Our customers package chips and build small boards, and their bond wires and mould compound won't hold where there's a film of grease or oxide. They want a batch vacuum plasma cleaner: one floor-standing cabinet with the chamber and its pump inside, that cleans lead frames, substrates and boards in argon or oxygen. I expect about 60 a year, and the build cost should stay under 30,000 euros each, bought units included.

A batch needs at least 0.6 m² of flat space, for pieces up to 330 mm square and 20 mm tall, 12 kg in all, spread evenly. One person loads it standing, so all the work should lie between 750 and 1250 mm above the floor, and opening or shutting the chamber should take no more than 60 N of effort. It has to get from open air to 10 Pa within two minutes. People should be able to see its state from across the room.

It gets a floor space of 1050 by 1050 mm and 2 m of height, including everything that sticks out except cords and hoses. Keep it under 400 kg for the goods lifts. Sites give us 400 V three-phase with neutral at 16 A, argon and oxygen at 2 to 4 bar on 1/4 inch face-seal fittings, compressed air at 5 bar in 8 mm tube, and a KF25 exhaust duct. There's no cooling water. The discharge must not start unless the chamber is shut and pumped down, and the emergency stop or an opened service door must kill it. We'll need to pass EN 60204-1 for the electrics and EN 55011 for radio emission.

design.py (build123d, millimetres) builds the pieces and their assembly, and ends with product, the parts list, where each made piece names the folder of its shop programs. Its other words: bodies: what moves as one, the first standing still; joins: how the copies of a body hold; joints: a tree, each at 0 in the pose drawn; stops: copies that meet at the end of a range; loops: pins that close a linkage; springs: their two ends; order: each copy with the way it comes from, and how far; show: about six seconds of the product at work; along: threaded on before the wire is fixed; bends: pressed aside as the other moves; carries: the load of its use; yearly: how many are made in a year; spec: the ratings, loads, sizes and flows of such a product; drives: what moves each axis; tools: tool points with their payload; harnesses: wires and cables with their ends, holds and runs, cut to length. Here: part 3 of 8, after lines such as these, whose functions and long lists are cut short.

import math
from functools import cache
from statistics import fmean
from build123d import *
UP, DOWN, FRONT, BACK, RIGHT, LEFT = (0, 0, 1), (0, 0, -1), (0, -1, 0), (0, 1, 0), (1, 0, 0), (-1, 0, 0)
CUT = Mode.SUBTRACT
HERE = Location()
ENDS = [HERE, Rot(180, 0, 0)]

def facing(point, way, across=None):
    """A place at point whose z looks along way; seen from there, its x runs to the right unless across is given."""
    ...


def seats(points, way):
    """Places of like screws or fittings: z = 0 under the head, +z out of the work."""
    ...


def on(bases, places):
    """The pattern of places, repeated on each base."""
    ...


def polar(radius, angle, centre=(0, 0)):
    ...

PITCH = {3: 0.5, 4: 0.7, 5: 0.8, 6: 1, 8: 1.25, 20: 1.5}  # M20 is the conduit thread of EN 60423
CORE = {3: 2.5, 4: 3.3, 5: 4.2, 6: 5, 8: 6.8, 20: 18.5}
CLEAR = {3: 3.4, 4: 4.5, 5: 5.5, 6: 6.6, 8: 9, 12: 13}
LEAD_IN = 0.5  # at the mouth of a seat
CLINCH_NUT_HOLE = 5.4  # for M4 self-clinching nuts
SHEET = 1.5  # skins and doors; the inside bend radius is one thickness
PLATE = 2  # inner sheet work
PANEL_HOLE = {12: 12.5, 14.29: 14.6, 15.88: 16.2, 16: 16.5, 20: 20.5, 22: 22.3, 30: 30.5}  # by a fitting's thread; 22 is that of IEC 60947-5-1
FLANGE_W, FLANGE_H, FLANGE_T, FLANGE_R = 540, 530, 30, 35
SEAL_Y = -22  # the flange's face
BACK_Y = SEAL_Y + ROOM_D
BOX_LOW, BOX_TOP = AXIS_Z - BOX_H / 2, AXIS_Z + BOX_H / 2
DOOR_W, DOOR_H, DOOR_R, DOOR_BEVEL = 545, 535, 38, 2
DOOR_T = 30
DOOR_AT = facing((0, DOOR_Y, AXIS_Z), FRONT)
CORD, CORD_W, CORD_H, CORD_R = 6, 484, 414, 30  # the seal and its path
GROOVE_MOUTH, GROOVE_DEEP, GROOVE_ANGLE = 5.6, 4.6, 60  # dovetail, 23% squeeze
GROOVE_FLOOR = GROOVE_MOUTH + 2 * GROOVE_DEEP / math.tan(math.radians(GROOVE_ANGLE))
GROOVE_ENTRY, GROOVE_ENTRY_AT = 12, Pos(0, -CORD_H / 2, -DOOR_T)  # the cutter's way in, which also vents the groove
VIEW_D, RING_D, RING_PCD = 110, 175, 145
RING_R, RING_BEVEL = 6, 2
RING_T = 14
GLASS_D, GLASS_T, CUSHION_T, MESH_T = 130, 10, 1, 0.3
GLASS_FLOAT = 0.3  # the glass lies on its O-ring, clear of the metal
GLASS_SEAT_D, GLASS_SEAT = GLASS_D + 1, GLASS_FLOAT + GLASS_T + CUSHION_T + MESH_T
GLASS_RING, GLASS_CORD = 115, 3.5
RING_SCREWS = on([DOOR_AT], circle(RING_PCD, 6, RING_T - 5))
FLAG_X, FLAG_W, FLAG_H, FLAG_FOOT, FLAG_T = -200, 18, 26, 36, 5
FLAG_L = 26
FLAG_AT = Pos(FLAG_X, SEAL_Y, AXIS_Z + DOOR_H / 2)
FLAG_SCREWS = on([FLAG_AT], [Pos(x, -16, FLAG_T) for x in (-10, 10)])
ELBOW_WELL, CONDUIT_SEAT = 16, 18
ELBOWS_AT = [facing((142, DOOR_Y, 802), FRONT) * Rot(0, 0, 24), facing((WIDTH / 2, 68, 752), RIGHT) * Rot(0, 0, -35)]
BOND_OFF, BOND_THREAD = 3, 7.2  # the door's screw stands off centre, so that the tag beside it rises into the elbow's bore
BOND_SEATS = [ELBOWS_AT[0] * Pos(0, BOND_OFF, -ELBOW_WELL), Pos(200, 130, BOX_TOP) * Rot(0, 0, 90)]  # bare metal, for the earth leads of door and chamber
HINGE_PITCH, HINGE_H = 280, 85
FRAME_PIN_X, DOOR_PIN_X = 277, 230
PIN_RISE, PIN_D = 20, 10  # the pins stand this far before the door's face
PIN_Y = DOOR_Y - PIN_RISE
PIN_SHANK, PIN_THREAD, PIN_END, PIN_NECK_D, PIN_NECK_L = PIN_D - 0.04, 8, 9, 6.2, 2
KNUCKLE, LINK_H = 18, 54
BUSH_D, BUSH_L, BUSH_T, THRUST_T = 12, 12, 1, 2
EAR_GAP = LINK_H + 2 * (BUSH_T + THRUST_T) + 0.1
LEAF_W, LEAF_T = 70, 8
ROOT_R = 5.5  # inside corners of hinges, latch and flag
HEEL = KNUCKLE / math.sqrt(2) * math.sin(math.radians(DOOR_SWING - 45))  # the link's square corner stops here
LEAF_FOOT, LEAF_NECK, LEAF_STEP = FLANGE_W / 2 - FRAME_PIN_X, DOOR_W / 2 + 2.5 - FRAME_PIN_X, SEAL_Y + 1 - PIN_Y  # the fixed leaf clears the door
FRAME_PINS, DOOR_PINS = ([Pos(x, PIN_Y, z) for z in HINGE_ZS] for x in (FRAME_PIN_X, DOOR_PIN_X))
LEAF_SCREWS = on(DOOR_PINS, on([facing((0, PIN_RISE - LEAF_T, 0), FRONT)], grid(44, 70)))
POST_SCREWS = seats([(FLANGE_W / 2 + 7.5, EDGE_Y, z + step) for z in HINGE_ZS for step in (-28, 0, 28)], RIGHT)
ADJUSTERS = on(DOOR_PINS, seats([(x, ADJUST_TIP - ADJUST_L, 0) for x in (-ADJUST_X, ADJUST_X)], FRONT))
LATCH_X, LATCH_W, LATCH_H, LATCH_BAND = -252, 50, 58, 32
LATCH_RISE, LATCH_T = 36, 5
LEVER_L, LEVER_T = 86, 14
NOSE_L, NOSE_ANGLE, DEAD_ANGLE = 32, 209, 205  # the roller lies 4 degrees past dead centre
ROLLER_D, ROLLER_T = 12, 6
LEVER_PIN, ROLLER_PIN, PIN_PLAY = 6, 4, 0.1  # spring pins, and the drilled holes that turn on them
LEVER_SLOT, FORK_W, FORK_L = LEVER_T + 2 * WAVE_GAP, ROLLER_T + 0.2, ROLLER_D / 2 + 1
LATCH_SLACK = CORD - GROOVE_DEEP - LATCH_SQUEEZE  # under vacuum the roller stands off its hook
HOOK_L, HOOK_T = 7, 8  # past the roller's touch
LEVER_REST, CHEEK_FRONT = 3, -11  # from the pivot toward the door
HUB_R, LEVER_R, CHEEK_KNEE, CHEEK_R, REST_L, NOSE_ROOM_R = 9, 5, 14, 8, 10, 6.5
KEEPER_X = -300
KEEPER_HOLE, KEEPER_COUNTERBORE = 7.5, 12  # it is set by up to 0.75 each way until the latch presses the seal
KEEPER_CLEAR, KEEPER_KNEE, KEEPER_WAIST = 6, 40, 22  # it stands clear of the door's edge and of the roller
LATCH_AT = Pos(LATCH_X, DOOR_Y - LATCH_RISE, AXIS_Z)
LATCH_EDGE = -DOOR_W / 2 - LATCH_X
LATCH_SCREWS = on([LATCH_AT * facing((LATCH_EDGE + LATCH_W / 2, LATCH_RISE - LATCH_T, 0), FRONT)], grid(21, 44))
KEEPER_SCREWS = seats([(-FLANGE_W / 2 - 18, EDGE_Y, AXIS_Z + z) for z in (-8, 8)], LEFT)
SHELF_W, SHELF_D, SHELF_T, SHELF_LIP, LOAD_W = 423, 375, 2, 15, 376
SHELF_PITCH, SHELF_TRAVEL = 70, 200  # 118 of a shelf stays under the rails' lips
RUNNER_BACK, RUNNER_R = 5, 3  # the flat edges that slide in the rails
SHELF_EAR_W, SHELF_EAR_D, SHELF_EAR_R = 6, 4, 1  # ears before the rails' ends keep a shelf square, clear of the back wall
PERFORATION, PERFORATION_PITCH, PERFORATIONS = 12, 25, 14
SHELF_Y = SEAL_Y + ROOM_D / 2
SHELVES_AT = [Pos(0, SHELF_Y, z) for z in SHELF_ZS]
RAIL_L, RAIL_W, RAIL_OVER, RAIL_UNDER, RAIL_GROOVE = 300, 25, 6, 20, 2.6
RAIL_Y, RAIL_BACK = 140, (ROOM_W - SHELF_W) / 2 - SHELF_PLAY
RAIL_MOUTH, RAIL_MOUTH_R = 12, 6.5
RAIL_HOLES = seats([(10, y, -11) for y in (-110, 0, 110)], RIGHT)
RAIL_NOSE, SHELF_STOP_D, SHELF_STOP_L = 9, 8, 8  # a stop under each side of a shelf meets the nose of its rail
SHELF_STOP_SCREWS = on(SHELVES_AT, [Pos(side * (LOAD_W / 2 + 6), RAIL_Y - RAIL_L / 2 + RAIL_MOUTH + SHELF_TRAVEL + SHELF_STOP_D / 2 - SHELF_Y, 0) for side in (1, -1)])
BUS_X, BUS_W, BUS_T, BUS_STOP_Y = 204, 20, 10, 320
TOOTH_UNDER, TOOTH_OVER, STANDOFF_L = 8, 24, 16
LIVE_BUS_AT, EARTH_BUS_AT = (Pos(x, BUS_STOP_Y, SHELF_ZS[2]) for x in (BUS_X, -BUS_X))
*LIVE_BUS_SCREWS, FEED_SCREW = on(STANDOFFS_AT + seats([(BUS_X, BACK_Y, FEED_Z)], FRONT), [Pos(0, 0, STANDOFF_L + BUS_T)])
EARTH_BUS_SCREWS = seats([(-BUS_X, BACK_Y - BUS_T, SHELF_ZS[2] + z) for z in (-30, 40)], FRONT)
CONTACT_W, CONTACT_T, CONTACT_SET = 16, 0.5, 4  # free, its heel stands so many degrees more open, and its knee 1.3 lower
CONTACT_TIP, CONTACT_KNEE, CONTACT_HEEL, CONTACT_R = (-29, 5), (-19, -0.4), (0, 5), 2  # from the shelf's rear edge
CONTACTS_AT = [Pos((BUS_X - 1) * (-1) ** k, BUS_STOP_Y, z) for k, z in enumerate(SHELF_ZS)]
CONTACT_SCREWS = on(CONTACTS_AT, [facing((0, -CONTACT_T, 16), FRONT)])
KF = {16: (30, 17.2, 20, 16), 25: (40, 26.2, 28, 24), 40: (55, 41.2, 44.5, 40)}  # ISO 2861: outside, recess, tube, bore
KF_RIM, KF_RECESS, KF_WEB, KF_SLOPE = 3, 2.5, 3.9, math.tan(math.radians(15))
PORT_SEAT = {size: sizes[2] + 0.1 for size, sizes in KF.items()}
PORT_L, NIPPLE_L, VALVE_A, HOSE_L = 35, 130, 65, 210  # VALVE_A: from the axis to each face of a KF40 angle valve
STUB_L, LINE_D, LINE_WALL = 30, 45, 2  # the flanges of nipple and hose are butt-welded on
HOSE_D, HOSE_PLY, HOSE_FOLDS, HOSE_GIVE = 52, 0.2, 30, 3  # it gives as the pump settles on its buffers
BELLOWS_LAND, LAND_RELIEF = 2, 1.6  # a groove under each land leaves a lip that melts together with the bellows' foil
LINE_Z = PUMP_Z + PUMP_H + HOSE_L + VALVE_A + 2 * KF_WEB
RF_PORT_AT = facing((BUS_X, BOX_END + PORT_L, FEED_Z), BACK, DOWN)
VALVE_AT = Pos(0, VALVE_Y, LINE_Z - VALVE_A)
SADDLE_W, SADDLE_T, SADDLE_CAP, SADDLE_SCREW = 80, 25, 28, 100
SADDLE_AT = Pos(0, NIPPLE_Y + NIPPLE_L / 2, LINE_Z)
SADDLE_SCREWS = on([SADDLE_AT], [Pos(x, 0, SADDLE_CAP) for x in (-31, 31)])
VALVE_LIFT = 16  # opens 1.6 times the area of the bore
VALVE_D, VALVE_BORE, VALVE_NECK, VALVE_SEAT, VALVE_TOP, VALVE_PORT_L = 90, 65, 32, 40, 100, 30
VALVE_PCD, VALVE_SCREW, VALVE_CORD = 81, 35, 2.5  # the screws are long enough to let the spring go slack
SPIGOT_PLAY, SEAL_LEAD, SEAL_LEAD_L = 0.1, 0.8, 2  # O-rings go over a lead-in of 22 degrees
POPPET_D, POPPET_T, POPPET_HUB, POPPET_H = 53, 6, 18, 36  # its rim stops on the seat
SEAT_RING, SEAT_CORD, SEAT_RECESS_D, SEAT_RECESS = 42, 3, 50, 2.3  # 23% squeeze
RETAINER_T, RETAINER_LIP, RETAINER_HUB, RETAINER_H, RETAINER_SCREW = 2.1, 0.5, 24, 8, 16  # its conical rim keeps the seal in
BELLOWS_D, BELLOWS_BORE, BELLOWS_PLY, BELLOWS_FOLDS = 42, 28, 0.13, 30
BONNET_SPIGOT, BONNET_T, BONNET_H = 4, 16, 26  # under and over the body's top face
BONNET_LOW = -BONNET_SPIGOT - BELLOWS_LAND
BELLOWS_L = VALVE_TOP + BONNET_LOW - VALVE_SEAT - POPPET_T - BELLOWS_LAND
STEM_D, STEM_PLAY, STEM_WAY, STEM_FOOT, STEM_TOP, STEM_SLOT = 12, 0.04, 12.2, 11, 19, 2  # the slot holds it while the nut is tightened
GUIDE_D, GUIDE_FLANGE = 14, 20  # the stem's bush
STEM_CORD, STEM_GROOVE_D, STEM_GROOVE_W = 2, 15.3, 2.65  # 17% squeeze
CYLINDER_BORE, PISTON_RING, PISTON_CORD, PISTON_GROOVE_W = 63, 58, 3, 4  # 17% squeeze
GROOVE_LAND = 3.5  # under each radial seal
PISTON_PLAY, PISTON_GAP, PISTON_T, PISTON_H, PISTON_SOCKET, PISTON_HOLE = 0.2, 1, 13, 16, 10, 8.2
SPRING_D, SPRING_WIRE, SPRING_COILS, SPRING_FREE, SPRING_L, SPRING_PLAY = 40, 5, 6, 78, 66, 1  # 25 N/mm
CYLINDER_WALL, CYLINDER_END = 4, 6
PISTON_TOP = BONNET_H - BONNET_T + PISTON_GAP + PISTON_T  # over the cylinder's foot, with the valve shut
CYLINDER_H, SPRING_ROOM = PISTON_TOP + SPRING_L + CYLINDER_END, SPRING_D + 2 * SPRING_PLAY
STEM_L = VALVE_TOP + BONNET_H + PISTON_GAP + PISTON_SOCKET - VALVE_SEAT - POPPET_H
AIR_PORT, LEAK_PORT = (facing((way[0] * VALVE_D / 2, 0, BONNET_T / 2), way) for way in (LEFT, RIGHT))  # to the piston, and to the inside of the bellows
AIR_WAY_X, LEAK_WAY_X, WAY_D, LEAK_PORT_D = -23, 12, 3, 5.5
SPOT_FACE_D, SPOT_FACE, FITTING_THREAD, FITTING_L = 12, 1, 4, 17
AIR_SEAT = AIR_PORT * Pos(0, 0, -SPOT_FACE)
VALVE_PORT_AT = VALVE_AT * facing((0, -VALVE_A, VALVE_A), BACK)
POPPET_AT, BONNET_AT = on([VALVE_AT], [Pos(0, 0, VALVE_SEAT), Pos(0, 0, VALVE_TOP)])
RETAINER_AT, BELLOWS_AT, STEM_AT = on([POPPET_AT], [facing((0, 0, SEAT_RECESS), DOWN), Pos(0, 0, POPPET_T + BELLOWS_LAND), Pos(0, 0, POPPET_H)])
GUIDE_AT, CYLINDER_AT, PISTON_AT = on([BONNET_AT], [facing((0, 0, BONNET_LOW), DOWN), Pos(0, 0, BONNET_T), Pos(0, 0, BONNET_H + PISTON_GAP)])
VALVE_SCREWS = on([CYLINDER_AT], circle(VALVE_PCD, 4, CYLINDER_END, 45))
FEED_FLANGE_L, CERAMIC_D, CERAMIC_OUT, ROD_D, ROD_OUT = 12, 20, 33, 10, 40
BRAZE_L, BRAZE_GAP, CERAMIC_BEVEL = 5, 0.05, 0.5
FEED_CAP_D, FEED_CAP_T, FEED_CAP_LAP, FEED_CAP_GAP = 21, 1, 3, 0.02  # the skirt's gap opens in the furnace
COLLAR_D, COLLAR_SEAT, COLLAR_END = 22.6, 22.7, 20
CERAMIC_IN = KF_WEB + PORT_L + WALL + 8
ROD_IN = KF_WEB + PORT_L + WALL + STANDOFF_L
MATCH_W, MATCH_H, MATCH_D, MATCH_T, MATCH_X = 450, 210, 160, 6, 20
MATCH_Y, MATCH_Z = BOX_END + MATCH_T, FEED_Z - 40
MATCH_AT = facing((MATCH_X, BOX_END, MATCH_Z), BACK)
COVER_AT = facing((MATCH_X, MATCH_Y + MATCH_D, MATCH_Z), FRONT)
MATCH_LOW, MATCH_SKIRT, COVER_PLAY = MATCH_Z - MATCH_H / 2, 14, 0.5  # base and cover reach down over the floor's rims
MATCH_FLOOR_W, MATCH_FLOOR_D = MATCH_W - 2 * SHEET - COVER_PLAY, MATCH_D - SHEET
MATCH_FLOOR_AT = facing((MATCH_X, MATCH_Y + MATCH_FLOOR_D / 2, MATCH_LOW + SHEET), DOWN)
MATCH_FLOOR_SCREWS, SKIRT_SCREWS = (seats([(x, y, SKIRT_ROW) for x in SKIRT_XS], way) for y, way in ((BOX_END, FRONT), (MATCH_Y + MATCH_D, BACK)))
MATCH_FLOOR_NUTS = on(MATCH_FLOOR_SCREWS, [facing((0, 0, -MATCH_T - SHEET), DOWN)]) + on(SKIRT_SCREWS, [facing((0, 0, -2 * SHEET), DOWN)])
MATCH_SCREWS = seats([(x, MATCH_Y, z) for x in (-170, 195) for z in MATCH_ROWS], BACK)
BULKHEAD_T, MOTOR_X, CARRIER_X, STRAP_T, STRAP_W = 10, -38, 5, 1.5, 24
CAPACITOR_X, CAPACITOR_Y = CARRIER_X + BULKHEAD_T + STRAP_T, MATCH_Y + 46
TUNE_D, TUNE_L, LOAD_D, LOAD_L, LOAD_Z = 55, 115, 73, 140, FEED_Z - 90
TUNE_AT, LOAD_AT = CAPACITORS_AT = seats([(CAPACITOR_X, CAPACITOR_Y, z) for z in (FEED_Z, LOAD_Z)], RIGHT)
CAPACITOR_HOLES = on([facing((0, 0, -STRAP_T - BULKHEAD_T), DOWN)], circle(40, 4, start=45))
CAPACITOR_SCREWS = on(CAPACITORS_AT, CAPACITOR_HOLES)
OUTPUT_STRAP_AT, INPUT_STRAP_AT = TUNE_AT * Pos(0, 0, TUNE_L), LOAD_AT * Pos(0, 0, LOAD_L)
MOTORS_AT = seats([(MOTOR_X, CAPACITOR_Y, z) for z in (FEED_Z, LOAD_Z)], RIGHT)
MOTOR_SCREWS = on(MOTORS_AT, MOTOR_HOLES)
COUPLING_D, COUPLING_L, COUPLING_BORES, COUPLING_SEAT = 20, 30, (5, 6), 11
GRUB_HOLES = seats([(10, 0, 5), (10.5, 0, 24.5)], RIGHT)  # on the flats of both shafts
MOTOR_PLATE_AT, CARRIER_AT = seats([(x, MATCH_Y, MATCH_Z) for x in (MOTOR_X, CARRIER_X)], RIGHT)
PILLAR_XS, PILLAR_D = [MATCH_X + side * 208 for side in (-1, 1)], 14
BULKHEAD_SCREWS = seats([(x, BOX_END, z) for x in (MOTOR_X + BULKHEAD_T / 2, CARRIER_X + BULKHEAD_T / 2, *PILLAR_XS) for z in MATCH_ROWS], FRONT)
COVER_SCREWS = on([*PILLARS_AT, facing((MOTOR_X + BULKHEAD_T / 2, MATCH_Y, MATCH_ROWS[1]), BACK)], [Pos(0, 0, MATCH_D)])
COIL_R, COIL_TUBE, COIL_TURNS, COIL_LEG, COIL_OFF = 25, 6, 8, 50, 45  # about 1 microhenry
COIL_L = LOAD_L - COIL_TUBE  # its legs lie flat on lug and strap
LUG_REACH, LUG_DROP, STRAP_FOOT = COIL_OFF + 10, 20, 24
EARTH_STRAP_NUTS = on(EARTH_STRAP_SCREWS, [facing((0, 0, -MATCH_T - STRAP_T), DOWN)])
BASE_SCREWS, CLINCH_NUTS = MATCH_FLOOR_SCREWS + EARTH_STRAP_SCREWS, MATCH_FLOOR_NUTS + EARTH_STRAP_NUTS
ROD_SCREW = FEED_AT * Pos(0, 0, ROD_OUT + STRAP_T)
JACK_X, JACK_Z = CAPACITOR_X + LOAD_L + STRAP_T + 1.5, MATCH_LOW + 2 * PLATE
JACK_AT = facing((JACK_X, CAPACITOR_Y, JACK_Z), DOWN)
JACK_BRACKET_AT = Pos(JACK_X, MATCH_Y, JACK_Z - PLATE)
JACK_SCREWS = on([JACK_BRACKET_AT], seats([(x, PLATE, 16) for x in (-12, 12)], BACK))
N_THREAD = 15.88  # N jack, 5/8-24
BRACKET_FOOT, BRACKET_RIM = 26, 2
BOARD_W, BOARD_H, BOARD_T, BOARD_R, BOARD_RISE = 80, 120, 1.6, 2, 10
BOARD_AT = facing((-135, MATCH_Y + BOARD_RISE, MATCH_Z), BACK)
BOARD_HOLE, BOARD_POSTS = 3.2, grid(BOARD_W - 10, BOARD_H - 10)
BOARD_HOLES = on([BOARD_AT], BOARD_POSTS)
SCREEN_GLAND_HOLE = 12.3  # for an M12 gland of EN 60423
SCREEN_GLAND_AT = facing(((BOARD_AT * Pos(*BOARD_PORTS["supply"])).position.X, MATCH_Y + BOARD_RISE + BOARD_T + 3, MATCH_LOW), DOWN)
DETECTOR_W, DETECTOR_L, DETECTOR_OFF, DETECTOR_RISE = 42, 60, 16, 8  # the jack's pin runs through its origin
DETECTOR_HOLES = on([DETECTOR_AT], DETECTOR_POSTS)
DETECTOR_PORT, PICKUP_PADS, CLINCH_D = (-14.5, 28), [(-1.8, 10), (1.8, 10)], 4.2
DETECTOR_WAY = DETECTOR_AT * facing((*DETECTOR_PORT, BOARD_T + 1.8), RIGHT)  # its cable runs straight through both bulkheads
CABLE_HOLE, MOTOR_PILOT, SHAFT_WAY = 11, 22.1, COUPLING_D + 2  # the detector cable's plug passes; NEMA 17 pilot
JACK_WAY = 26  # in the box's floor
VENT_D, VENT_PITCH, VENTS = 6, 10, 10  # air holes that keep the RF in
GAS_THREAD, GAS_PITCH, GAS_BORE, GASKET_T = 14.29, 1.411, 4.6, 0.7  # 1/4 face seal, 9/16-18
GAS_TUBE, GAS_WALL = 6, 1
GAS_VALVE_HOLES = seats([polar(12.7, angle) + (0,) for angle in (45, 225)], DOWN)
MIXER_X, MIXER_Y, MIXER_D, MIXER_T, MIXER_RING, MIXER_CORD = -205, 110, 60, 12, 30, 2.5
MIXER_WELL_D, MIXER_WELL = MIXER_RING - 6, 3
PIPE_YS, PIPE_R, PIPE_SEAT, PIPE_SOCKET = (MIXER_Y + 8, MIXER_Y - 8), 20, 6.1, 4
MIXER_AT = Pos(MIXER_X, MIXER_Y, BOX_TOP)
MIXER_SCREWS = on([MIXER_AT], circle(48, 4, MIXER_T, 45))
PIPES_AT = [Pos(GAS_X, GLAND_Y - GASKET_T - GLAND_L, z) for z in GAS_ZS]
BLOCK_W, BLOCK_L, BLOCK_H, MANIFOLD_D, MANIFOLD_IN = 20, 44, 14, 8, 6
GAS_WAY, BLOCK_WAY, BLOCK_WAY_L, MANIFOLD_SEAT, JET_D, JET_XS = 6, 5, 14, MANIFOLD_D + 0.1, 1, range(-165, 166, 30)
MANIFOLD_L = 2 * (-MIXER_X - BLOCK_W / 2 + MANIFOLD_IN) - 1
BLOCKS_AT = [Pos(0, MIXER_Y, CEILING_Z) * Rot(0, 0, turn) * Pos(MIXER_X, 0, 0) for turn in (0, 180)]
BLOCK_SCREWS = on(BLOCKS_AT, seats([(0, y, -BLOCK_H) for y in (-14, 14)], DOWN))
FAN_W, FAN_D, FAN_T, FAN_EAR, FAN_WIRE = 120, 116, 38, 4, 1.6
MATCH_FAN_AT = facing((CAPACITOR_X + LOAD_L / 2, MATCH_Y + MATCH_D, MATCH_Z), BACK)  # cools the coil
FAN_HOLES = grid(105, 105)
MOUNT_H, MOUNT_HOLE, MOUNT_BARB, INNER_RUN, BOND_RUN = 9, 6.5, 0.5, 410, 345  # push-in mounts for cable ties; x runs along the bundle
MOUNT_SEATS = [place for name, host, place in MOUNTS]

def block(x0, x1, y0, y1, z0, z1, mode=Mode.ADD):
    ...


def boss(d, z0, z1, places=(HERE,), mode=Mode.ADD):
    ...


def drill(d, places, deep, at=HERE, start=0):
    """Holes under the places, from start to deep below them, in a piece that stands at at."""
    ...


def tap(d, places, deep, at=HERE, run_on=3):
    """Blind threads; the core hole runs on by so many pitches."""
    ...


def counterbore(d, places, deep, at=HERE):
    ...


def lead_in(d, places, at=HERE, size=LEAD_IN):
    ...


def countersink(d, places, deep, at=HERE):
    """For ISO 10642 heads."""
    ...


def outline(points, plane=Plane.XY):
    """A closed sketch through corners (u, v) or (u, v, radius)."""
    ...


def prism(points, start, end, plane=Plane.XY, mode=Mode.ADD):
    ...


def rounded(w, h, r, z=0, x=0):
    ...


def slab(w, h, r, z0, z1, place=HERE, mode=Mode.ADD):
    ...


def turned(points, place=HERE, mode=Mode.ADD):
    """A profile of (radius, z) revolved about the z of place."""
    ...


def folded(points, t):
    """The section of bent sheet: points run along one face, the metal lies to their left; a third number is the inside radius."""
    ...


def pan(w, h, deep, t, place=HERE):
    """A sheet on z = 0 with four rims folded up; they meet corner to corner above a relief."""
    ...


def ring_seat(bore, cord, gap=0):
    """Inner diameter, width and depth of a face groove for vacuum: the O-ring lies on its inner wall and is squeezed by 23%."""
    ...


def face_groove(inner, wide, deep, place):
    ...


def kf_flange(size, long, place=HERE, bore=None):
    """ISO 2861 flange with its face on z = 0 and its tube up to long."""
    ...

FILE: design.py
# ---------------------------------------------------------------- electrodes and gas manifold
def make_shelf():
    x, y = SHELF_W / 2, SHELF_D / 2
    start, stop = RUNNER_BACK - y, BUS_STOP_Y - SHELF_Y
    with BuildPart() as shelf:
        prism(folded([(y, -SHELF_LIP), (y, 0), (-y, 0), (-y, -SHELF_LIP)], SHELF_T), -LOAD_W / 2, LOAD_W / 2, Plane.YZ)
        prism([(-x, start), (x, start), (x, stop, RUNNER_R), (-x, stop, RUNNER_R)], -SHELF_T, 0)
        slab(SHELF_W + 2 * SHELF_EAR_W, SHELF_EAR_D, SHELF_EAR_R, -SHELF_T, 0, Pos(0, start + SHELF_EAR_D / 2))
        with GridLocations(PERFORATION_PITCH, PERFORATION_PITCH, PERFORATIONS, PERFORATIONS):
            Hole(PERFORATION / 2, 2 * SHELF_T)
        drill(CLEAR[4], SHELF_STOP_SCREWS[:2], SHELF_T, SHELVES_AT[0])
    return shelf.part


def make_shelf_rail():
    with BuildPart() as rail:
        block(0, RAIL_W, -RAIL_L / 2, RAIL_L / 2, -RAIL_UNDER, RAIL_OVER)
        block(RAIL_BACK, RAIL_W, -RAIL_L / 2, RAIL_L / 2, -SHELF_T, RAIL_GROOVE - SHELF_T, CUT)
        for side in (-1, 1):  # the upper lip stands back, so that a shelf can be laid on first
            end, lip = side * RAIL_L / 2, side * (RAIL_L / 2 - RAIL_MOUTH)
            prism([(RAIL_BACK, end), (RAIL_BACK, lip, RAIL_MOUTH_R), (RAIL_W, lip), (RAIL_W, end)], -SHELF_T, RAIL_OVER, mode=CUT)
            block(RAIL_W, RAIL_W + RAIL_NOSE, *sorted((end, lip)), -RAIL_UNDER, -SHELF_T)  # nose; at both ends, so that one rail serves either side
        counterbore(5, RAIL_HOLES, RAIL_W)
    return rail.part


def make_shelf_stop():  # tapped M4; fitted once the shelf is in its rails
    return washer(4, SHELF_STOP_D, SHELF_STOP_L)


def bus_bar(at, levels, back, screws):
    """A comb: each tooth is the rear stop of a shelf and carries its contact."""
    with BuildPart() as bar:
        block(-BUS_W / 2, BUS_W / 2, back - BUS_T, back, levels[0] * SHELF_PITCH - TOOTH_UNDER, levels[-1] * SHELF_PITCH + TOOTH_OVER)
        for level in levels:
            block(-BUS_W / 2, BUS_W / 2, 0, back, level * SHELF_PITCH - TOOTH_UNDER, level * SHELF_PITCH + TOOTH_OVER)
        drill(CLEAR[5], screws, BUS_T, at)
        tap(4, CONTACT_SCREWS, 10.5, at)
    return bar.part


def make_live_bus_bar():
    return bus_bar(LIVE_BUS_AT, (-2, 0, 2), BACK_Y - STANDOFF_L - BUS_STOP_Y, [*LIVE_BUS_SCREWS, FEED_SCREW])


def make_earth_bus_bar():
    return bus_bar(EARTH_BUS_AT, (-1, 1), BACK_Y - BUS_STOP_Y, EARTH_BUS_SCREWS)


def make_shelf_contact():  # its knee is drawn 0.3 into the shelf
    with BuildPart() as leaf:
        prism(folded([CONTACT_TIP, (*CONTACT_KNEE, CONTACT_R), (*CONTACT_HEEL, CONTACT_R), (0, TOOTH_OVER - 1)], CONTACT_T), -CONTACT_W / 2, CONTACT_W / 2, Plane.YZ)
        drill(CLEAR[4], CONTACT_SCREWS[:1], CONTACT_T, CONTACTS_AT[0])
    return leaf.part

def make_gas_manifold():
    along = facing((0, 0, 0), RIGHT)
    with BuildPart() as manifold:
        boss(MANIFOLD_D, -MANIFOLD_L / 2, MANIFOLD_L / 2, [along])
        boss(GAS_WAY, -MANIFOLD_L / 2, MANIFOLD_L / 2, [along], CUT)
        drill(JET_D, [Pos(x, 0, 0) for x in JET_XS], MANIFOLD_D)
    return manifold.part


def make_manifold_block():
    socket = seats([(BLOCK_W / 2, 0, -BLOCK_H / 2)], RIGHT)
    with BuildPart() as holder:
        block(-BLOCK_W / 2, BLOCK_W / 2, -BLOCK_L / 2, BLOCK_L / 2, -BLOCK_H, 0)
        drill(MANIFOLD_SEAT, socket, MANIFOLD_IN)
        lead_in(MANIFOLD_SEAT, socket)
        drill(GAS_WAY, socket, BLOCK_WAY_L)
        drill(BLOCK_WAY, [HERE], BLOCK_H / 2)
        drill(CLEAR[5], BLOCK_SCREWS, BLOCK_H, BLOCKS_AT[0])
    return holder.part


def make_gas_inlet_flange():  # both gases meet in its recess
    pipes = [Pos(0, y - MIXER_Y, MIXER_T) for y in PIPE_YS]
    with BuildPart() as flange:
        boss(MIXER_D, 0, MIXER_T)
        boss(MIXER_WELL_D, 0, MIXER_WELL, mode=CUT)
        face_groove(*ring_seat(MIXER_RING, MIXER_CORD), ENDS[1])
        drill(PIPE_SEAT, pipes, PIPE_SOCKET)
        drill(GAS_BORE, pipes, MIXER_T)
        drill(CLEAR[5], MIXER_SCREWS, MIXER_T, MIXER_AT)
    return flange.part


def pipe_reach(k):
    """From a pipe's gland to its socket in the gas flange."""
    return Vector(MIXER_X, PIPE_YS[k], BOX_TOP + MIXER_T - PIPE_SOCKET) - PIPES_AT[k].position


def gas_pipe(k):
    x, y, z = pipe_reach(k)
    with BuildPart() as pipe:
        with BuildLine() as path:
            FilletPolyline((0, 0, 0), (0, y, 0), (x, y, 0), (x, y, z), radius=PIPE_R)
        with BuildSketch(Plane.XZ):
            Circle(GAS_TUBE / 2)
            Circle(GAS_TUBE / 2 - GAS_WALL, mode=CUT)
        sweep(path=path.line)
    return pipe.part


def make_argon_pipe():
    return gas_pipe(0)


def make_oxygen_pipe():
    return gas_pipe(1)


def make_valve_shim():  # brings the valve to the flow controller's axis
    with BuildPart() as shim:
        slab(32, 32, 2, 0, SHEET)
        drill(CLEAR[5], GAS_VALVE_HOLES, SHEET)
    return shim.part


def saddle(low, high):
    with BuildPart() as half:
        block(-SADDLE_W / 2, SADDLE_W / 2, -SADDLE_T / 2, SADDLE_T / 2, low, high)
        drill(LINE_D, seats([(0, SADDLE_T / 2, 0)], BACK), SADDLE_T)
        drill(CLEAR[6], SADDLE_SCREWS, SADDLE_SCREW, SADDLE_AT)
    return half.part


def make_pipe_saddle():
    return saddle(BOX_LOW - LINE_Z, -0.5)


def make_pipe_cap():
    return saddle(0.5, SADDLE_CAP)


# ---------------------------------------------------------------- pump line and isolation valve
def weld_flange(long):
    with BuildPart() as flange:
        kf_flange(40, long)
    return flange.part


def make_line_flange():  # KF40
    return weld_flange(STUB_L)


def make_line_tube():
    return washer(LINE_D - 2 * LINE_WALL, LINE_D, NIPPLE_L - 2 * STUB_L)


def relieve_land(d, foot):
    """Undercuts a bellows' land of diameter d that stands on the place foot."""
    turned([(d / 2 - LAND_RELIEF, 0), (d / 2, 0), (d / 2, LAND_RELIEF), (d / 2 - LAND_RELIEF, LAND_RELIEF)], foot, CUT)


def make_hose_flange():  # KF40; the bellows' last fold is welded to the rim of its lip
    with BuildPart() as flange:
        kf_flange(40, STUB_L)
        boss(HOSE_D, STUB_L - BELLOWS_LAND, STUB_L)
        boss(KF[40][3], STUB_L - BELLOWS_LAND, STUB_L, mode=CUT)
        relieve_land(HOSE_D, Pos(0, 0, STUB_L - BELLOWS_LAND))
    return flange.part


def make_line_bellows():  # keeps the pump's shaking from the chamber; drawn as its envelope
    return washer(KF[40][3], HOSE_D, HOSE_L - 2 * STUB_L)


def make_valve_body():  # KF40 below; the floor of its bore is the seat
    with BuildPart() as body:
        kf_flange(40, VALVE_NECK)
        boss(VALVE_D, VALVE_NECK, VALVE_TOP)
        boss(KF[40][3], VALVE_NECK, VALVE_SEAT, mode=CUT)
        boss(VALVE_BORE, VALVE_SEAT, VALVE_TOP, mode=CUT)
        face_groove(*ring_seat(VALVE_BORE, VALVE_CORD), Pos(0, 0, VALVE_TOP))
        drill(PORT_SEAT[40], [VALVE_PORT_AT * ENDS[1]], VALVE_PORT_L, VALVE_AT)
        drill(KF[40][3], [VALVE_PORT_AT * ENDS[1]], VALVE_A, VALVE_AT)
        tap(4, VALVE_SCREWS, VALVE_SCREW + 1.5, VALVE_AT)
    return body.part


def make_valve_port():  # KF40
    return weld_flange(VALVE_PORT_L)


def make_valve_poppet():  # both threads are blind, so that it is tight
    with BuildPart() as poppet:
        boss(POPPET_D, 0, POPPET_T)
        boss(BELLOWS_D, 0, POPPET_T + BELLOWS_LAND)
        relieve_land(BELLOWS_D, Pos(0, 0, POPPET_T))
        boss(POPPET_HUB, 0, POPPET_H)
        boss(SEAT_RECESS_D, 0, SEAT_RECESS, mode=CUT)
        tap(5, [RETAINER_AT], RETAINER_SCREW - RETAINER_H + 1.5, POPPET_AT)
        tap(PIN_THREAD, [STEM_AT], STEM_FOOT + 2, POPPET_AT, run_on=2)
    return poppet.part


def make_seal_retainer():
    ring = SEAT_RING / 2
    with BuildPart() as retainer:
        turned([(0, 0), (ring - RETAINER_LIP, 0), (ring + RETAINER_LIP, RETAINER_T), (0, RETAINER_T)])
        boss(RETAINER_HUB, 0, RETAINER_H)
        boss(CLEAR[5], 0, RETAINER_H, mode=CUT)
    return retainer.part


def make_valve_bellows():  # edge-welded to bonnet and poppet; drawn as its envelope
    return washer(BELLOWS_BORE, BELLOWS_D, BELLOWS_L)


def threaded_end(long):
    """The profile of an M8 end with its relief, from the shoulder outward."""
    neck, thread = PIN_NECK_D / 2, PIN_THREAD / 2
    return [(neck, 0), (neck, PIN_NECK_L), (thread, PIN_NECK_L), (thread, long - 1), (thread - 1, long), (0, long)]


def make_valve_stem():
    shank, top = (STEM_D - STEM_PLAY) / 2, STEM_L + STEM_TOP
    with BuildPart() as stem:
        turned([*[(r, -z) for r, z in threaded_end(STEM_FOOT)[::-1]], (shank, 0), (shank, STEM_L - SEAL_LEAD_L), (shank - SEAL_LEAD, STEM_L),
                *[(r, STEM_L + z) for r, z in threaded_end(STEM_TOP)]])
        block(-shank, shank, -STEM_SLOT / 2, STEM_SLOT / 2, top - STEM_SLOT, top, CUT)
    return stem.part


def sealed_plug(d, foot, top):
    """A plug for the cylinder's bore, with the grooves for one O-ring in the bore and one on the stem."""
    rim, low = d / 2, foot + GROOVE_LAND
    turned([(0, foot), (rim, foot), (rim, low), (PISTON_RING / 2, low), (PISTON_RING / 2, low + PISTON_GROOVE_W), (rim, low + PISTON_GROOVE_W),
            (rim, top - LEAD_IN), (rim - LEAD_IN, top), (0, top)])
    boss(STEM_GROOVE_D, low, low + STEM_GROOVE_W, mode=CUT)


def make_valve_bonnet():
    with BuildPart() as bonnet:
        boss(VALVE_BORE - SPIGOT_PLAY, -BONNET_SPIGOT, 0)
        chamfer(bonnet.edges().sort_by(Axis.Z)[0], LEAD_IN)
        boss(BELLOWS_D, BONNET_LOW, 0)
        relieve_land(BELLOWS_D, facing((0, 0, -BONNET_SPIGOT), DOWN))
        boss(VALVE_D, 0, BONNET_T)
        sealed_plug(CYLINDER_BORE - SPIGOT_PLAY, BONNET_T, BONNET_H)
        boss(STEM_WAY, BONNET_LOW, BONNET_H, mode=CUT)
        drill(GUIDE_D, [GUIDE_AT], BUSH_L, BONNET_AT)  # H7
        lead_in(GUIDE_D, [GUIDE_AT], BONNET_AT)
        drill(CLEAR[4], VALVE_SCREWS, VALVE_SCREW, BONNET_AT)
        for port, d, x, z in ((AIR_PORT, CORE[5], AIR_WAY_X, BONNET_H), (LEAK_PORT, LEAK_PORT_D, LEAK_WAY_X, BONNET_LOW)):
            drill(d, [port], VALVE_D / 2 - abs(x) + WAY_D / 2)
            boss(WAY_D, *sorted((z, BONNET_T / 2)), [Pos(x, 0)], CUT)
        drill(SPOT_FACE_D, [AIR_PORT], SPOT_FACE)
        drill(5, [AIR_SEAT], FITTING_THREAD + 2)
    return bonnet.part


def make_valve_piston():
    with BuildPart() as piston:
        boss(SPRING_D - 2 * SPRING_WIRE - SPRING_PLAY, 0, PISTON_H)  # centres the spring
        sealed_plug(CYLINDER_BORE - PISTON_PLAY, 0, PISTON_T)
        boss(STEM_D, 0, PISTON_SOCKET, mode=CUT)  # H7
        lead_in(STEM_D, ENDS[1:])
        boss(PISTON_HOLE, 0, PISTON_H, mode=CUT)
    return piston.part


def make_valve_spring():  # drawn as its envelope
    return washer(SPRING_D - 2 * SPRING_WIRE, SPRING_D, SPRING_L)


def make_valve_cylinder():  # the step in its bore stops the piston
    bore, stop = CYLINDER_BORE / 2, PISTON_TOP + VALVE_LIFT
    with BuildPart() as cylinder:
        boss(VALVE_D, 0, CYLINDER_END)
        boss(CYLINDER_BORE + 2 * CYLINDER_WALL, 0, stop + CYLINDER_END)
        boss(SPRING_ROOM + 2 * CYLINDER_WALL, 0, CYLINDER_H)
        chamfer(cylinder.edges().sort_by(Axis.Z)[-1], 2)
        turned([(0, 0), (bore + SEAL_LEAD, 0), (bore, SEAL_LEAD_L), (bore, stop), (0, stop)], mode=CUT)
        boss(SPRING_ROOM, 0, CYLINDER_H - CYLINDER_END, mode=CUT)
        boss(5, 0, CYLINDER_H, mode=CUT)  # for the breather
        drill(CLEAR[4], VALVE_SCREWS, CYLINDER_END, CYLINDER_AT)
    return cylinder.part


# ---------------------------------------------------------------- chamber door
def seal_path(z):
    return rounded(CORD_W, CORD_H, CORD_R, z).face().outer_wire()


def seal_section(z):
    """A plane square to the seal's path: x across it, y toward the door's outer face."""
    path = seal_path(z)
    return Plane(path @ 0, x_dir=Vector(UP).cross(path % 0), z_dir=path % 0)


def make_chamber_door():
    dovetail = [(-GROOVE_MOUTH / 2, 0), (GROOVE_MOUTH / 2, 0), (GROOVE_FLOOR / 2, GROOVE_DEEP), (-GROOVE_FLOOR / 2, GROOVE_DEEP)]
    with BuildPart() as door:
        slab(DOOR_W, DOOR_H, DOOR_R, -DOOR_T, 0)
        chamfer(door.edges().group_by(Axis.Z)[-1], DOOR_BEVEL)
        sweep(outline(dovetail, seal_section(-DOOR_T)), seal_path(-DOOR_T), mode=CUT)
        boss(GROOVE_ENTRY, 0, GROOVE_DEEP, [GROOVE_ENTRY_AT], CUT)
        drill(VIEW_D, [HERE], DOOR_T)
        drill(GLASS_SEAT_D, [HERE], GLASS_SEAT)
        lead_in(GLASS_SEAT_D, [HERE])
        face_groove(*ring_seat(GLASS_RING, GLASS_CORD, GLASS_FLOAT), Pos(0, 0, -GLASS_SEAT))
        tap(5, RING_SCREWS, 22, DOOR_AT)
        tap(8, LEAF_SCREWS, 22, DOOR_AT)
        tap(5, LATCH_SCREWS + FLAG_SCREWS, 18, DOOR_AT)
        tap(20, ELBOWS_AT[:1], ELBOW_WELL - 1.6 * PITCH[20], DOOR_AT, run_on=1.6)
        tap(4, BOND_SEATS[:1], BOND_THREAD, DOOR_AT)
    return door.part


def make_door_seal():  # a moulded O-ring as it lies in its groove, drawn unsqueezed
    with BuildPart() as seal:
        with BuildSketch(seal_section(0)):
            Circle(CORD / 2)
        sweep(path=seal_path(0))
    return seal.part


def make_viewport_ring():
    with BuildPart() as ring:
        turned([(VIEW_D / 2, 0), (RING_D / 2, 0), (RING_D / 2, RING_T, RING_R), (VIEW_D / 2 + RING_BEVEL, RING_T), (VIEW_D / 2, RING_T - RING_BEVEL)])
        counterbore(5, RING_SCREWS, RING_T, DOOR_AT)
    return ring.part


def make_window():
    with BuildPart() as glass:
        boss(GLASS_D, 0, GLASS_T)
    return glass.part


def make_window_cushion():
    return washer(VIEW_D + 2, GLASS_D, CUSHION_T)


def make_sensor_flag():
    foot, half, neck = FLAG_FOOT / 2, FLAG_W / 2, FLAG_H - FLAG_W / 2
    with BuildPart() as flag:
        block(-foot, foot, -FLAG_L, 0, 0, FLAG_T)
        prism([(-foot, 0), (foot, 0), (foot, FLAG_T), (half, FLAG_T, ROOT_R), (half, neck), (-half, neck), (-half, FLAG_T, ROOT_R), (-foot, FLAG_T)], 0, FLAG_T, Plane.XZ)
        boss(FLAG_W, 0, FLAG_T, seats([(0, 0, neck)], FRONT))
        countersink(5, FLAG_SCREWS, FLAG_T, FLAG_AT)
    return flag.part


def hinge_ears(root):
    """Two ears round the pin at the origin, which reach back to y = root."""
    boss(KNUCKLE, -HINGE_H / 2, HINGE_H / 2)
    block(-KNUCKLE / 2, KNUCKLE / 2, 0, root, -HINGE_H / 2, HINGE_H / 2)
    block(-KNUCKLE, KNUCKLE, -KNUCKLE, root, -EAR_GAP / 2, EAR_GAP / 2, CUT)
    boss(PIN_D, -HINGE_H / 2, HINGE_H / 2, mode=CUT)  # H7
    lead_in(PIN_D, on(ENDS, [Pos(0, 0, HINGE_H / 2)]))


def make_fixed_leaf():
    outer, end = KNUCKLE / 2, -1 - PIN_Y
    with BuildPart() as leaf:
        hinge_ears(HEEL)
        prism([(LEAF_NECK, HEEL), (outer, HEEL), (outer, end), (LEAF_FOOT, end), (LEAF_FOOT, LEAF_STEP), (LEAF_NECK, LEAF_STEP)], -HINGE_H / 2, HINGE_H / 2)
        for side in (-1, 1):  # the ears' roots are relieved beside the heel stop
            drill(2 * ROOT_R, seats([(outer, HEEL, side * (EAR_GAP / 2 - ROOT_R))], RIGHT), KNUCKLE)
        counterbore(8, POST_SCREWS, 10, FRAME_PINS[0])
    return leaf.part


def make_door_leaf():
    with BuildPart() as leaf:
        hinge_ears(PIN_RISE - LEAF_T)
        block(-LEAF_W / 2, LEAF_W / 2, PIN_RISE - LEAF_T, PIN_RISE, -HINGE_H / 2, HINGE_H / 2)
        drill(CLEAR[8], LEAF_SCREWS, LEAF_T, DOOR_PINS[0])
    return leaf.part


def make_hinge_link():
    half, door_pin = KNUCKLE / 2, DOOR_PIN_X - FRAME_PIN_X
    bores = [HERE, Pos(door_pin, 0)]
    with BuildPart() as link:
        prism([(door_pin - LEAF_W / 2, -half, 2), (half, -half), (half, half, half), (door_pin - LEAF_W / 2, half, 2)], -LINK_H / 2, LINK_H / 2)
        boss(BUSH_D, -LINK_H / 2, LINK_H / 2, bores, CUT)  # H7
        lead_in(BUSH_D, on(on(bores, ENDS), [Pos(0, 0, LINK_H / 2)]))
        drill(6, ADJUSTERS, KNUCKLE, FRAME_PINS[0], -KNUCKLE)
    return link.part


def make_hinge_pin():  # M8 at both ends
    shank, shoulder = PIN_SHANK / 2, HINGE_H / 2
    end = [(shank, -0.5), (shank - 0.3, 0), *threaded_end(PIN_END)]
    with BuildPart() as pin:
        turned([(r, shoulder + z) for r, z in end] + [(r, -shoulder - z) for r, z in end[::-1]])
    return pin.part


def make_latch_base():
    left, right, sole = LATCH_EDGE, LATCH_EDGE + LATCH_W, LATCH_RISE - LATCH_T
    slot, rest = LEVER_SLOT / 2, right - REST_L
    with BuildPart() as base:
        block(left, right, sole, LATCH_RISE, -LATCH_H / 2, LATCH_H / 2)
        prism([(left, sole), (left, CHEEK_KNEE, CHEEK_R), (-HUB_R, CHEEK_FRONT, CHEEK_R), (right, CHEEK_FRONT, CHEEK_R), (right, sole)], -LATCH_BAND / 2, LATCH_BAND / 2)  # cheeks
        block(left, right, CHEEK_FRONT, LEVER_REST, -slot, slot, CUT)
        prism([(left, -slot), (rest, -slot, NOSE_ROOM_R), (rest, slot, NOSE_ROOM_R), (left, slot)], -sole, 0, Plane.XZ, CUT)  # room for the nose
        boss(LEVER_PIN, -LATCH_BAND / 2, LATCH_BAND / 2, mode=CUT)
        lead_in(LEVER_PIN, [Pos(0, 0, LATCH_BAND / 2)])
        drill(CLEAR[5], LATCH_SCREWS, LATCH_T, LATCH_AT)
    return base.part


def make_latch_lever():
    roller = Pos(*polar(NOSE_L, NOSE_ANGLE))
    handle = outline([(0, -HUB_R), (LEVER_L, -HUB_R, LEVER_R), (LEVER_L, LEVER_REST, LEVER_R), (0, LEVER_REST)])
    with BuildPart() as lever:
        with BuildSketch() as shape:
            Circle(HUB_R)
            with Locations(polar(NOSE_L / 2, NOSE_ANGLE)):
                SlotCenterToCenter(NOSE_L, ROLLER_D - 2, rotation=NOSE_ANGLE)
            add(handle)
            fillet([corner for corner in shape.vertices() if abs(math.hypot(corner.X, corner.Y) - HUB_R) < 1e-3 and abs(corner.X) > 1], ROOT_R)
        extrude(amount=LEVER_T / 2, both=True)
        with Locations(roller * Rot(0, 0, NOSE_ANGLE)):  # fork
            Box(2 * FORK_L, 2 * FORK_L, FORK_W, mode=CUT)
        boss(LEVER_PIN + PIN_PLAY, -LEVER_T / 2, LEVER_T / 2, mode=CUT)
        boss(ROLLER_PIN, -LEVER_T / 2, LEVER_T / 2, [roller], CUT)
    return lever.part


def make_latch_roller():
    return washer(ROLLER_PIN + PIN_PLAY, ROLLER_D, ROLLER_T)


def make_latch_keeper():
    """About the lever's pivot. The hook's face is square to the lever's nose at dead centre."""
    outer, foot, post = KEEPER_X - LATCH_X, -FLANGE_W / 2 - LATCH_X, -NOSE_L - ROLLER_D / 2 - 1.5
    end, step = -1 - LATCH_AT.position.Y, SEAL_Y + 1 - LATCH_AT.position.Y
    touch = polar(NOSE_L + ROLLER_D / 2, DEAD_ANGLE, (0, -LATCH_SLACK))
    tip = polar(HOOK_L, DEAD_ANGLE + 90, touch)
    root = polar((touch[0] - post) / math.sin(math.radians(DEAD_ANGLE - 180)), DEAD_ANGLE - 90, touch)
    with BuildPart() as keeper:
        prism([(outer, end), (foot, end), (foot, step), (foot - KEEPER_CLEAR, step, ROOT_R), (foot - KEEPER_CLEAR, KEEPER_KNEE), (post, KEEPER_WAIST, ROOT_R),
               (*root, ROOT_R), tip, (tip[0], tip[1] - HOOK_T, 2), (outer, tip[1] - HOOK_T, HOOK_T)], -LATCH_BAND / 2, LATCH_BAND / 2)
        drill(KEEPER_HOLE, KEEPER_SCREWS, 20, LATCH_AT)
        drill(KEEPER_COUNTERBORE, KEEPER_SCREWS, 0, LATCH_AT, -20)
    return keeper.part


# ---------------------------------------------------------------- RF feedthrough and matching box
def make_feedthrough_flange():  # KF25
    with BuildPart() as flange:
        kf_flange(25, FEED_FLANGE_L, bore=COLLAR_SEAT)
    return flange.part


def make_feedthrough_collar():  # shrinks like the ceramic to which its outer end is brazed; the inner end is welded into the flange
    with BuildPart() as collar:
        boss(COLLAR_D, KF_RECESS, COLLAR_END)
        boss(CERAMIC_D + 2 * BRAZE_GAP, KF_RECESS, COLLAR_END, mode=CUT)
        boss(CERAMIC_D + 1, KF_RECESS, COLLAR_END - BRAZE_L, mode=CUT)
    return collar.part


def insulator(stock=0):
    """The ceramic tube; the rod passes freely through its bore. Stock is left for grinding."""
    with BuildPart() as ceramic:
        boss(CERAMIC_D + 2 * stock, -CERAMIC_IN, CERAMIC_OUT)
        chamfer(ceramic.edges().sort_by(Axis.Z)[-1], CERAMIC_BEVEL + stock)
        boss(ROD_D + 1, -CERAMIC_IN, CERAMIC_OUT, mode=CUT)
    return ceramic.part


def make_feedthrough_insulator():
    return insulator()


def make_feedthrough_cap():  # seals the rod to the ceramic: its thin skirt shrinks onto the tube and yields
    with BuildPart() as cap:
        boss(FEED_CAP_D, -FEED_CAP_LAP, FEED_CAP_T)
        boss(ROD_D + 2 * FEED_CAP_T, 0, BRAZE_L)
        boss(CERAMIC_D + 2 * FEED_CAP_GAP, -FEED_CAP_LAP, 0, mode=CUT)
        boss(ROD_D + 2 * BRAZE_GAP, 0, BRAZE_L, mode=CUT)
    return cap.part


def make_feedthrough_rod():
    with BuildPart() as rod:
        boss(ROD_D, -ROD_IN, ROD_OUT)
        tap(5, [Pos(0, 0, ROD_OUT), facing((0, 0, -ROD_IN), DOWN)], 12)
    return rod.part


def make_match_base():  # lies flat on the chamber's back, as the RF return
    with BuildPart() as base:
        slab(MATCH_W, MATCH_H + MATCH_SKIRT, 3, 0, MATCH_T, Pos(0, -MATCH_SKIRT / 2))
        drill(KF[25][0] + 4, [RF_PORT_AT], PORT_L, MATCH_AT)
        drill(CLEAR[6], MATCH_SCREWS, MATCH_T, MATCH_AT)
        countersink(5, BULKHEAD_SCREWS, MATCH_T, MATCH_AT)
        countersink(4, BASE_SCREWS, MATCH_T, MATCH_AT)
        drill(4, JACK_SCREWS, MATCH_T + PLATE, MATCH_AT)
        drill(3, BOARD_HOLES, BOARD_RISE + MATCH_T, MATCH_AT)
    return base.part


def bulkhead(at):
    """A wall across the matching box, standing on x = 0."""
    deep, half = MATCH_D - SHEET, MATCH_H / 2 - SHEET - 0.5
    prism([(0, -half), (deep, -half, 4), (deep, half, 4), (0, half)], 0, BULKHEAD_T)
    drill(CABLE_HOLE, [DETECTOR_WAY], MATCH_W, at)


def make_motor_plate():  # shields motors and board from the coil
    with BuildPart() as plate:
        bulkhead(MOTOR_PLATE_AT)
        drill(MOTOR_PILOT, MOTORS_AT, 0, MOTOR_PLATE_AT, -BULKHEAD_T)
        lead_in(MOTOR_PILOT, on(MOTORS_AT, ENDS[1:]), MOTOR_PLATE_AT)
        drill(CLEAR[3], MOTOR_SCREWS, BULKHEAD_T, MOTOR_PLATE_AT)
        tap(5, BULKHEAD_SCREWS, 18, MOTOR_PLATE_AT)
        tap(5, COVER_SCREWS, 13.5, MOTOR_PLATE_AT)
    return plate.part

def make_capacitor_carrier():
    with BuildPart() as plate:
        bulkhead(CARRIER_AT)
        drill(SHAFT_WAY, CAPACITORS_AT, STRAP_T + BULKHEAD_T, CARRIER_AT)
        drill(CLEAR[4], CAPACITOR_SCREWS, BULKHEAD_T, CARRIER_AT)
        tap(5, BULKHEAD_SCREWS, 18, CARRIER_AT)
    return plate.part


def make_cover_pillar():
    with BuildPart() as pillar:
        boss(PILLAR_D, 0, MATCH_D - SHEET)
        tap(5, [Pos(0, 0, MATCH_D - SHEET), facing((0, 0, 0), DOWN)], 12)
    return pillar.part


def make_match_floor():  # stays on the base with the cables when the cover is off
    with BuildPart() as floor:
        pan(MATCH_FLOOR_W, MATCH_FLOOR_D, MATCH_SKIRT + SHEET, SHEET)
        drill(CLINCH_NUT_HOLE, MATCH_FLOOR_NUTS, SHEET, MATCH_FLOOR_AT)
        drill(JACK_WAY, seats([(JACK_X, CAPACITOR_Y, MATCH_LOW)], DOWN), SHEET, MATCH_FLOOR_AT)
        drill(SCREEN_GLAND_HOLE, [SCREEN_GLAND_AT], SHEET, MATCH_FLOOR_AT)
        drill(MOUNT_HOLE, MOUNT_SEATS, SHEET, MATCH_FLOOR_AT)
    return floor.part


def make_match_cover():  # open below, so that it lifts off
    outlet = Pos(MATCH_FAN_AT.position.X, MATCH_Y + MATCH_D / 2 - VENT_PITCH, MATCH_Z + MATCH_H / 2)
    field = GridLocations(VENT_PITCH, VENT_PITCH, VENTS, VENTS).locations
    with BuildPart() as cover:
        pan(MATCH_W, MATCH_H + 2 * MATCH_SKIRT, MATCH_D, SHEET, Pos(0, -MATCH_SKIRT))
        split(bisect_by=Plane.XZ.offset(MATCH_H / 2 + MATCH_SKIRT), keep=Keep.BOTTOM)
        drill(CLEAR[5], COVER_SCREWS, SHEET, COVER_AT)
        drill(CLEAR[4], SKIRT_SCREWS + on([MATCH_FAN_AT], FAN_HOLES), SHEET, COVER_AT)
        drill(VENT_D, on([BOARD_AT * Pos(0, 0, MATCH_D - BOARD_RISE)], field), SHEET, COVER_AT)  # for the motors and their drivers
        drill(VENT_D, on([MATCH_FAN_AT], [place for place in field if place.position.length < FAN_D / 2 - VENT_D]), SHEET, COVER_AT)
        drill(VENT_D, on([outlet], [place for place in field if abs(place.position.Y) < 4 * VENT_PITCH]), SHEET, COVER_AT)
    return cover.part


def make_coupling():  # insulates the motor from the capacitor
    with BuildPart() as coupling:
        boss(COUPLING_D, 0, COUPLING_L)
        for d, end in zip(COUPLING_BORES, (ENDS[1], Pos(0, 0, COUPLING_L))):  # H7
            drill(d, [end], COUPLING_SEAT)
            lead_in(d, [end])
        drill(4, GRUB_HOLES, COUPLING_D / 2)
    return coupling.part


def make_coil():
    with BuildPart() as coil:
        with BuildLine() as path:
            turns = Helix(COIL_L / COIL_TURNS, COIL_L, COIL_R)
        with BuildSketch(Plane(turns @ 0, z_dir=BACK)):
            Circle(COIL_TUBE / 2)
        sweep(path=path.line, is_frenet=True)
        for end, way in ((turns @ 0, FRONT), (turns @ 1, BACK)):
            extrude(coil.faces().filter_by(GeomType.PLANE).sort_by_distance(end)[0], COIL_LEG, dir=way)
    return coil.part


def capacitor_holes():
    drill(SHAFT_WAY, [HERE], STRAP_T)
    drill(CLEAR[4], CAPACITOR_HOLES, BULKHEAD_T + STRAP_T)


def make_coil_lug():  # between the tune capacitor and the carrier
    half = TUNE_D / 2
    with BuildPart() as lug:
        prism([(-half, -half, 10), (LUG_REACH, -half, 5), (LUG_REACH, half, 5), (-half, half, 10)], -STRAP_T, 0)
        capacitor_holes()
    return lug.part


def make_earth_strap():  # from the load capacitor to the base
    half, base = TUNE_D / 2, MATCH_Y - CAPACITOR_Y
    with BuildPart() as strap:
        prism(folded([(base, STRAP_FOOT), (base, -STRAP_T), (half, -STRAP_T)], STRAP_T), -half, half, Plane.XZ)
        capacitor_holes()
        drill(CLINCH_NUT_HOLE, EARTH_STRAP_NUTS, STRAP_T, LOAD_AT)
    return strap.part


def make_input_strap():  # joins the jack's pin, the load capacitor and the coil
    half, low = STRAP_W / 2, JACK_Z + DETECTOR_RISE + 6 - LOAD_Z
    with BuildPart() as strap:
        prism([(-half, half, 8), (-half, low, 3), (half, low, 3), (half, -LUG_DROP, 3), (LUG_REACH, -LUG_DROP, 5), (LUG_REACH, half, 5)], 0, STRAP_T)
        boss(CLEAR[6], 0, STRAP_T, mode=CUT)
    return strap.part


def make_output_strap():  # from the tune capacitor to the feedthrough
    end = (OUTPUT_STRAP_AT.inverse() * ROD_SCREW).position
    with BuildPart() as strap:
        prism(folded([(-STRAP_W / 2, 0), (end.X, 0), (end.X, end.Z + STRAP_W / 2)], STRAP_T), -STRAP_W / 2, STRAP_W / 2, Plane.XZ)
        boss(CLEAR[6], 0, STRAP_T, mode=CUT)
        drill(CLEAR[5], [ROD_SCREW], STRAP_T, OUTPUT_STRAP_AT)
    return strap.part


def make_jack_bracket():
    half = DETECTOR_W / 2 + BRACKET_RIM
    with BuildPart() as bracket:
        prism(folded([(0, BRACKET_FOOT), (0, 0), (CAPACITOR_Y - MATCH_Y + DETECTOR_OFF + DETECTOR_L / 2 + BRACKET_RIM, 0)], PLATE), -half, half, Plane.YZ)
        drill(CLINCH_D, DETECTOR_HOLES, DETECTOR_RISE + PLATE, JACK_BRACKET_AT)
        drill(PANEL_HOLE[N_THREAD], [JACK_AT], 0, JACK_BRACKET_AT, -PLATE)
        drill(CLEAR[4], JACK_SCREWS, PLATE, JACK_BRACKET_AT)
    return bracket.part


def make_match_board():  # 5 V supply, controller and two stepper drivers
    with BuildPart() as board:
        slab(BOARD_W, BOARD_H, BOARD_R, 0, BOARD_T)
        boss(BOARD_HOLE, 0, BOARD_T, BOARD_POSTS, CUT)
    return board.part
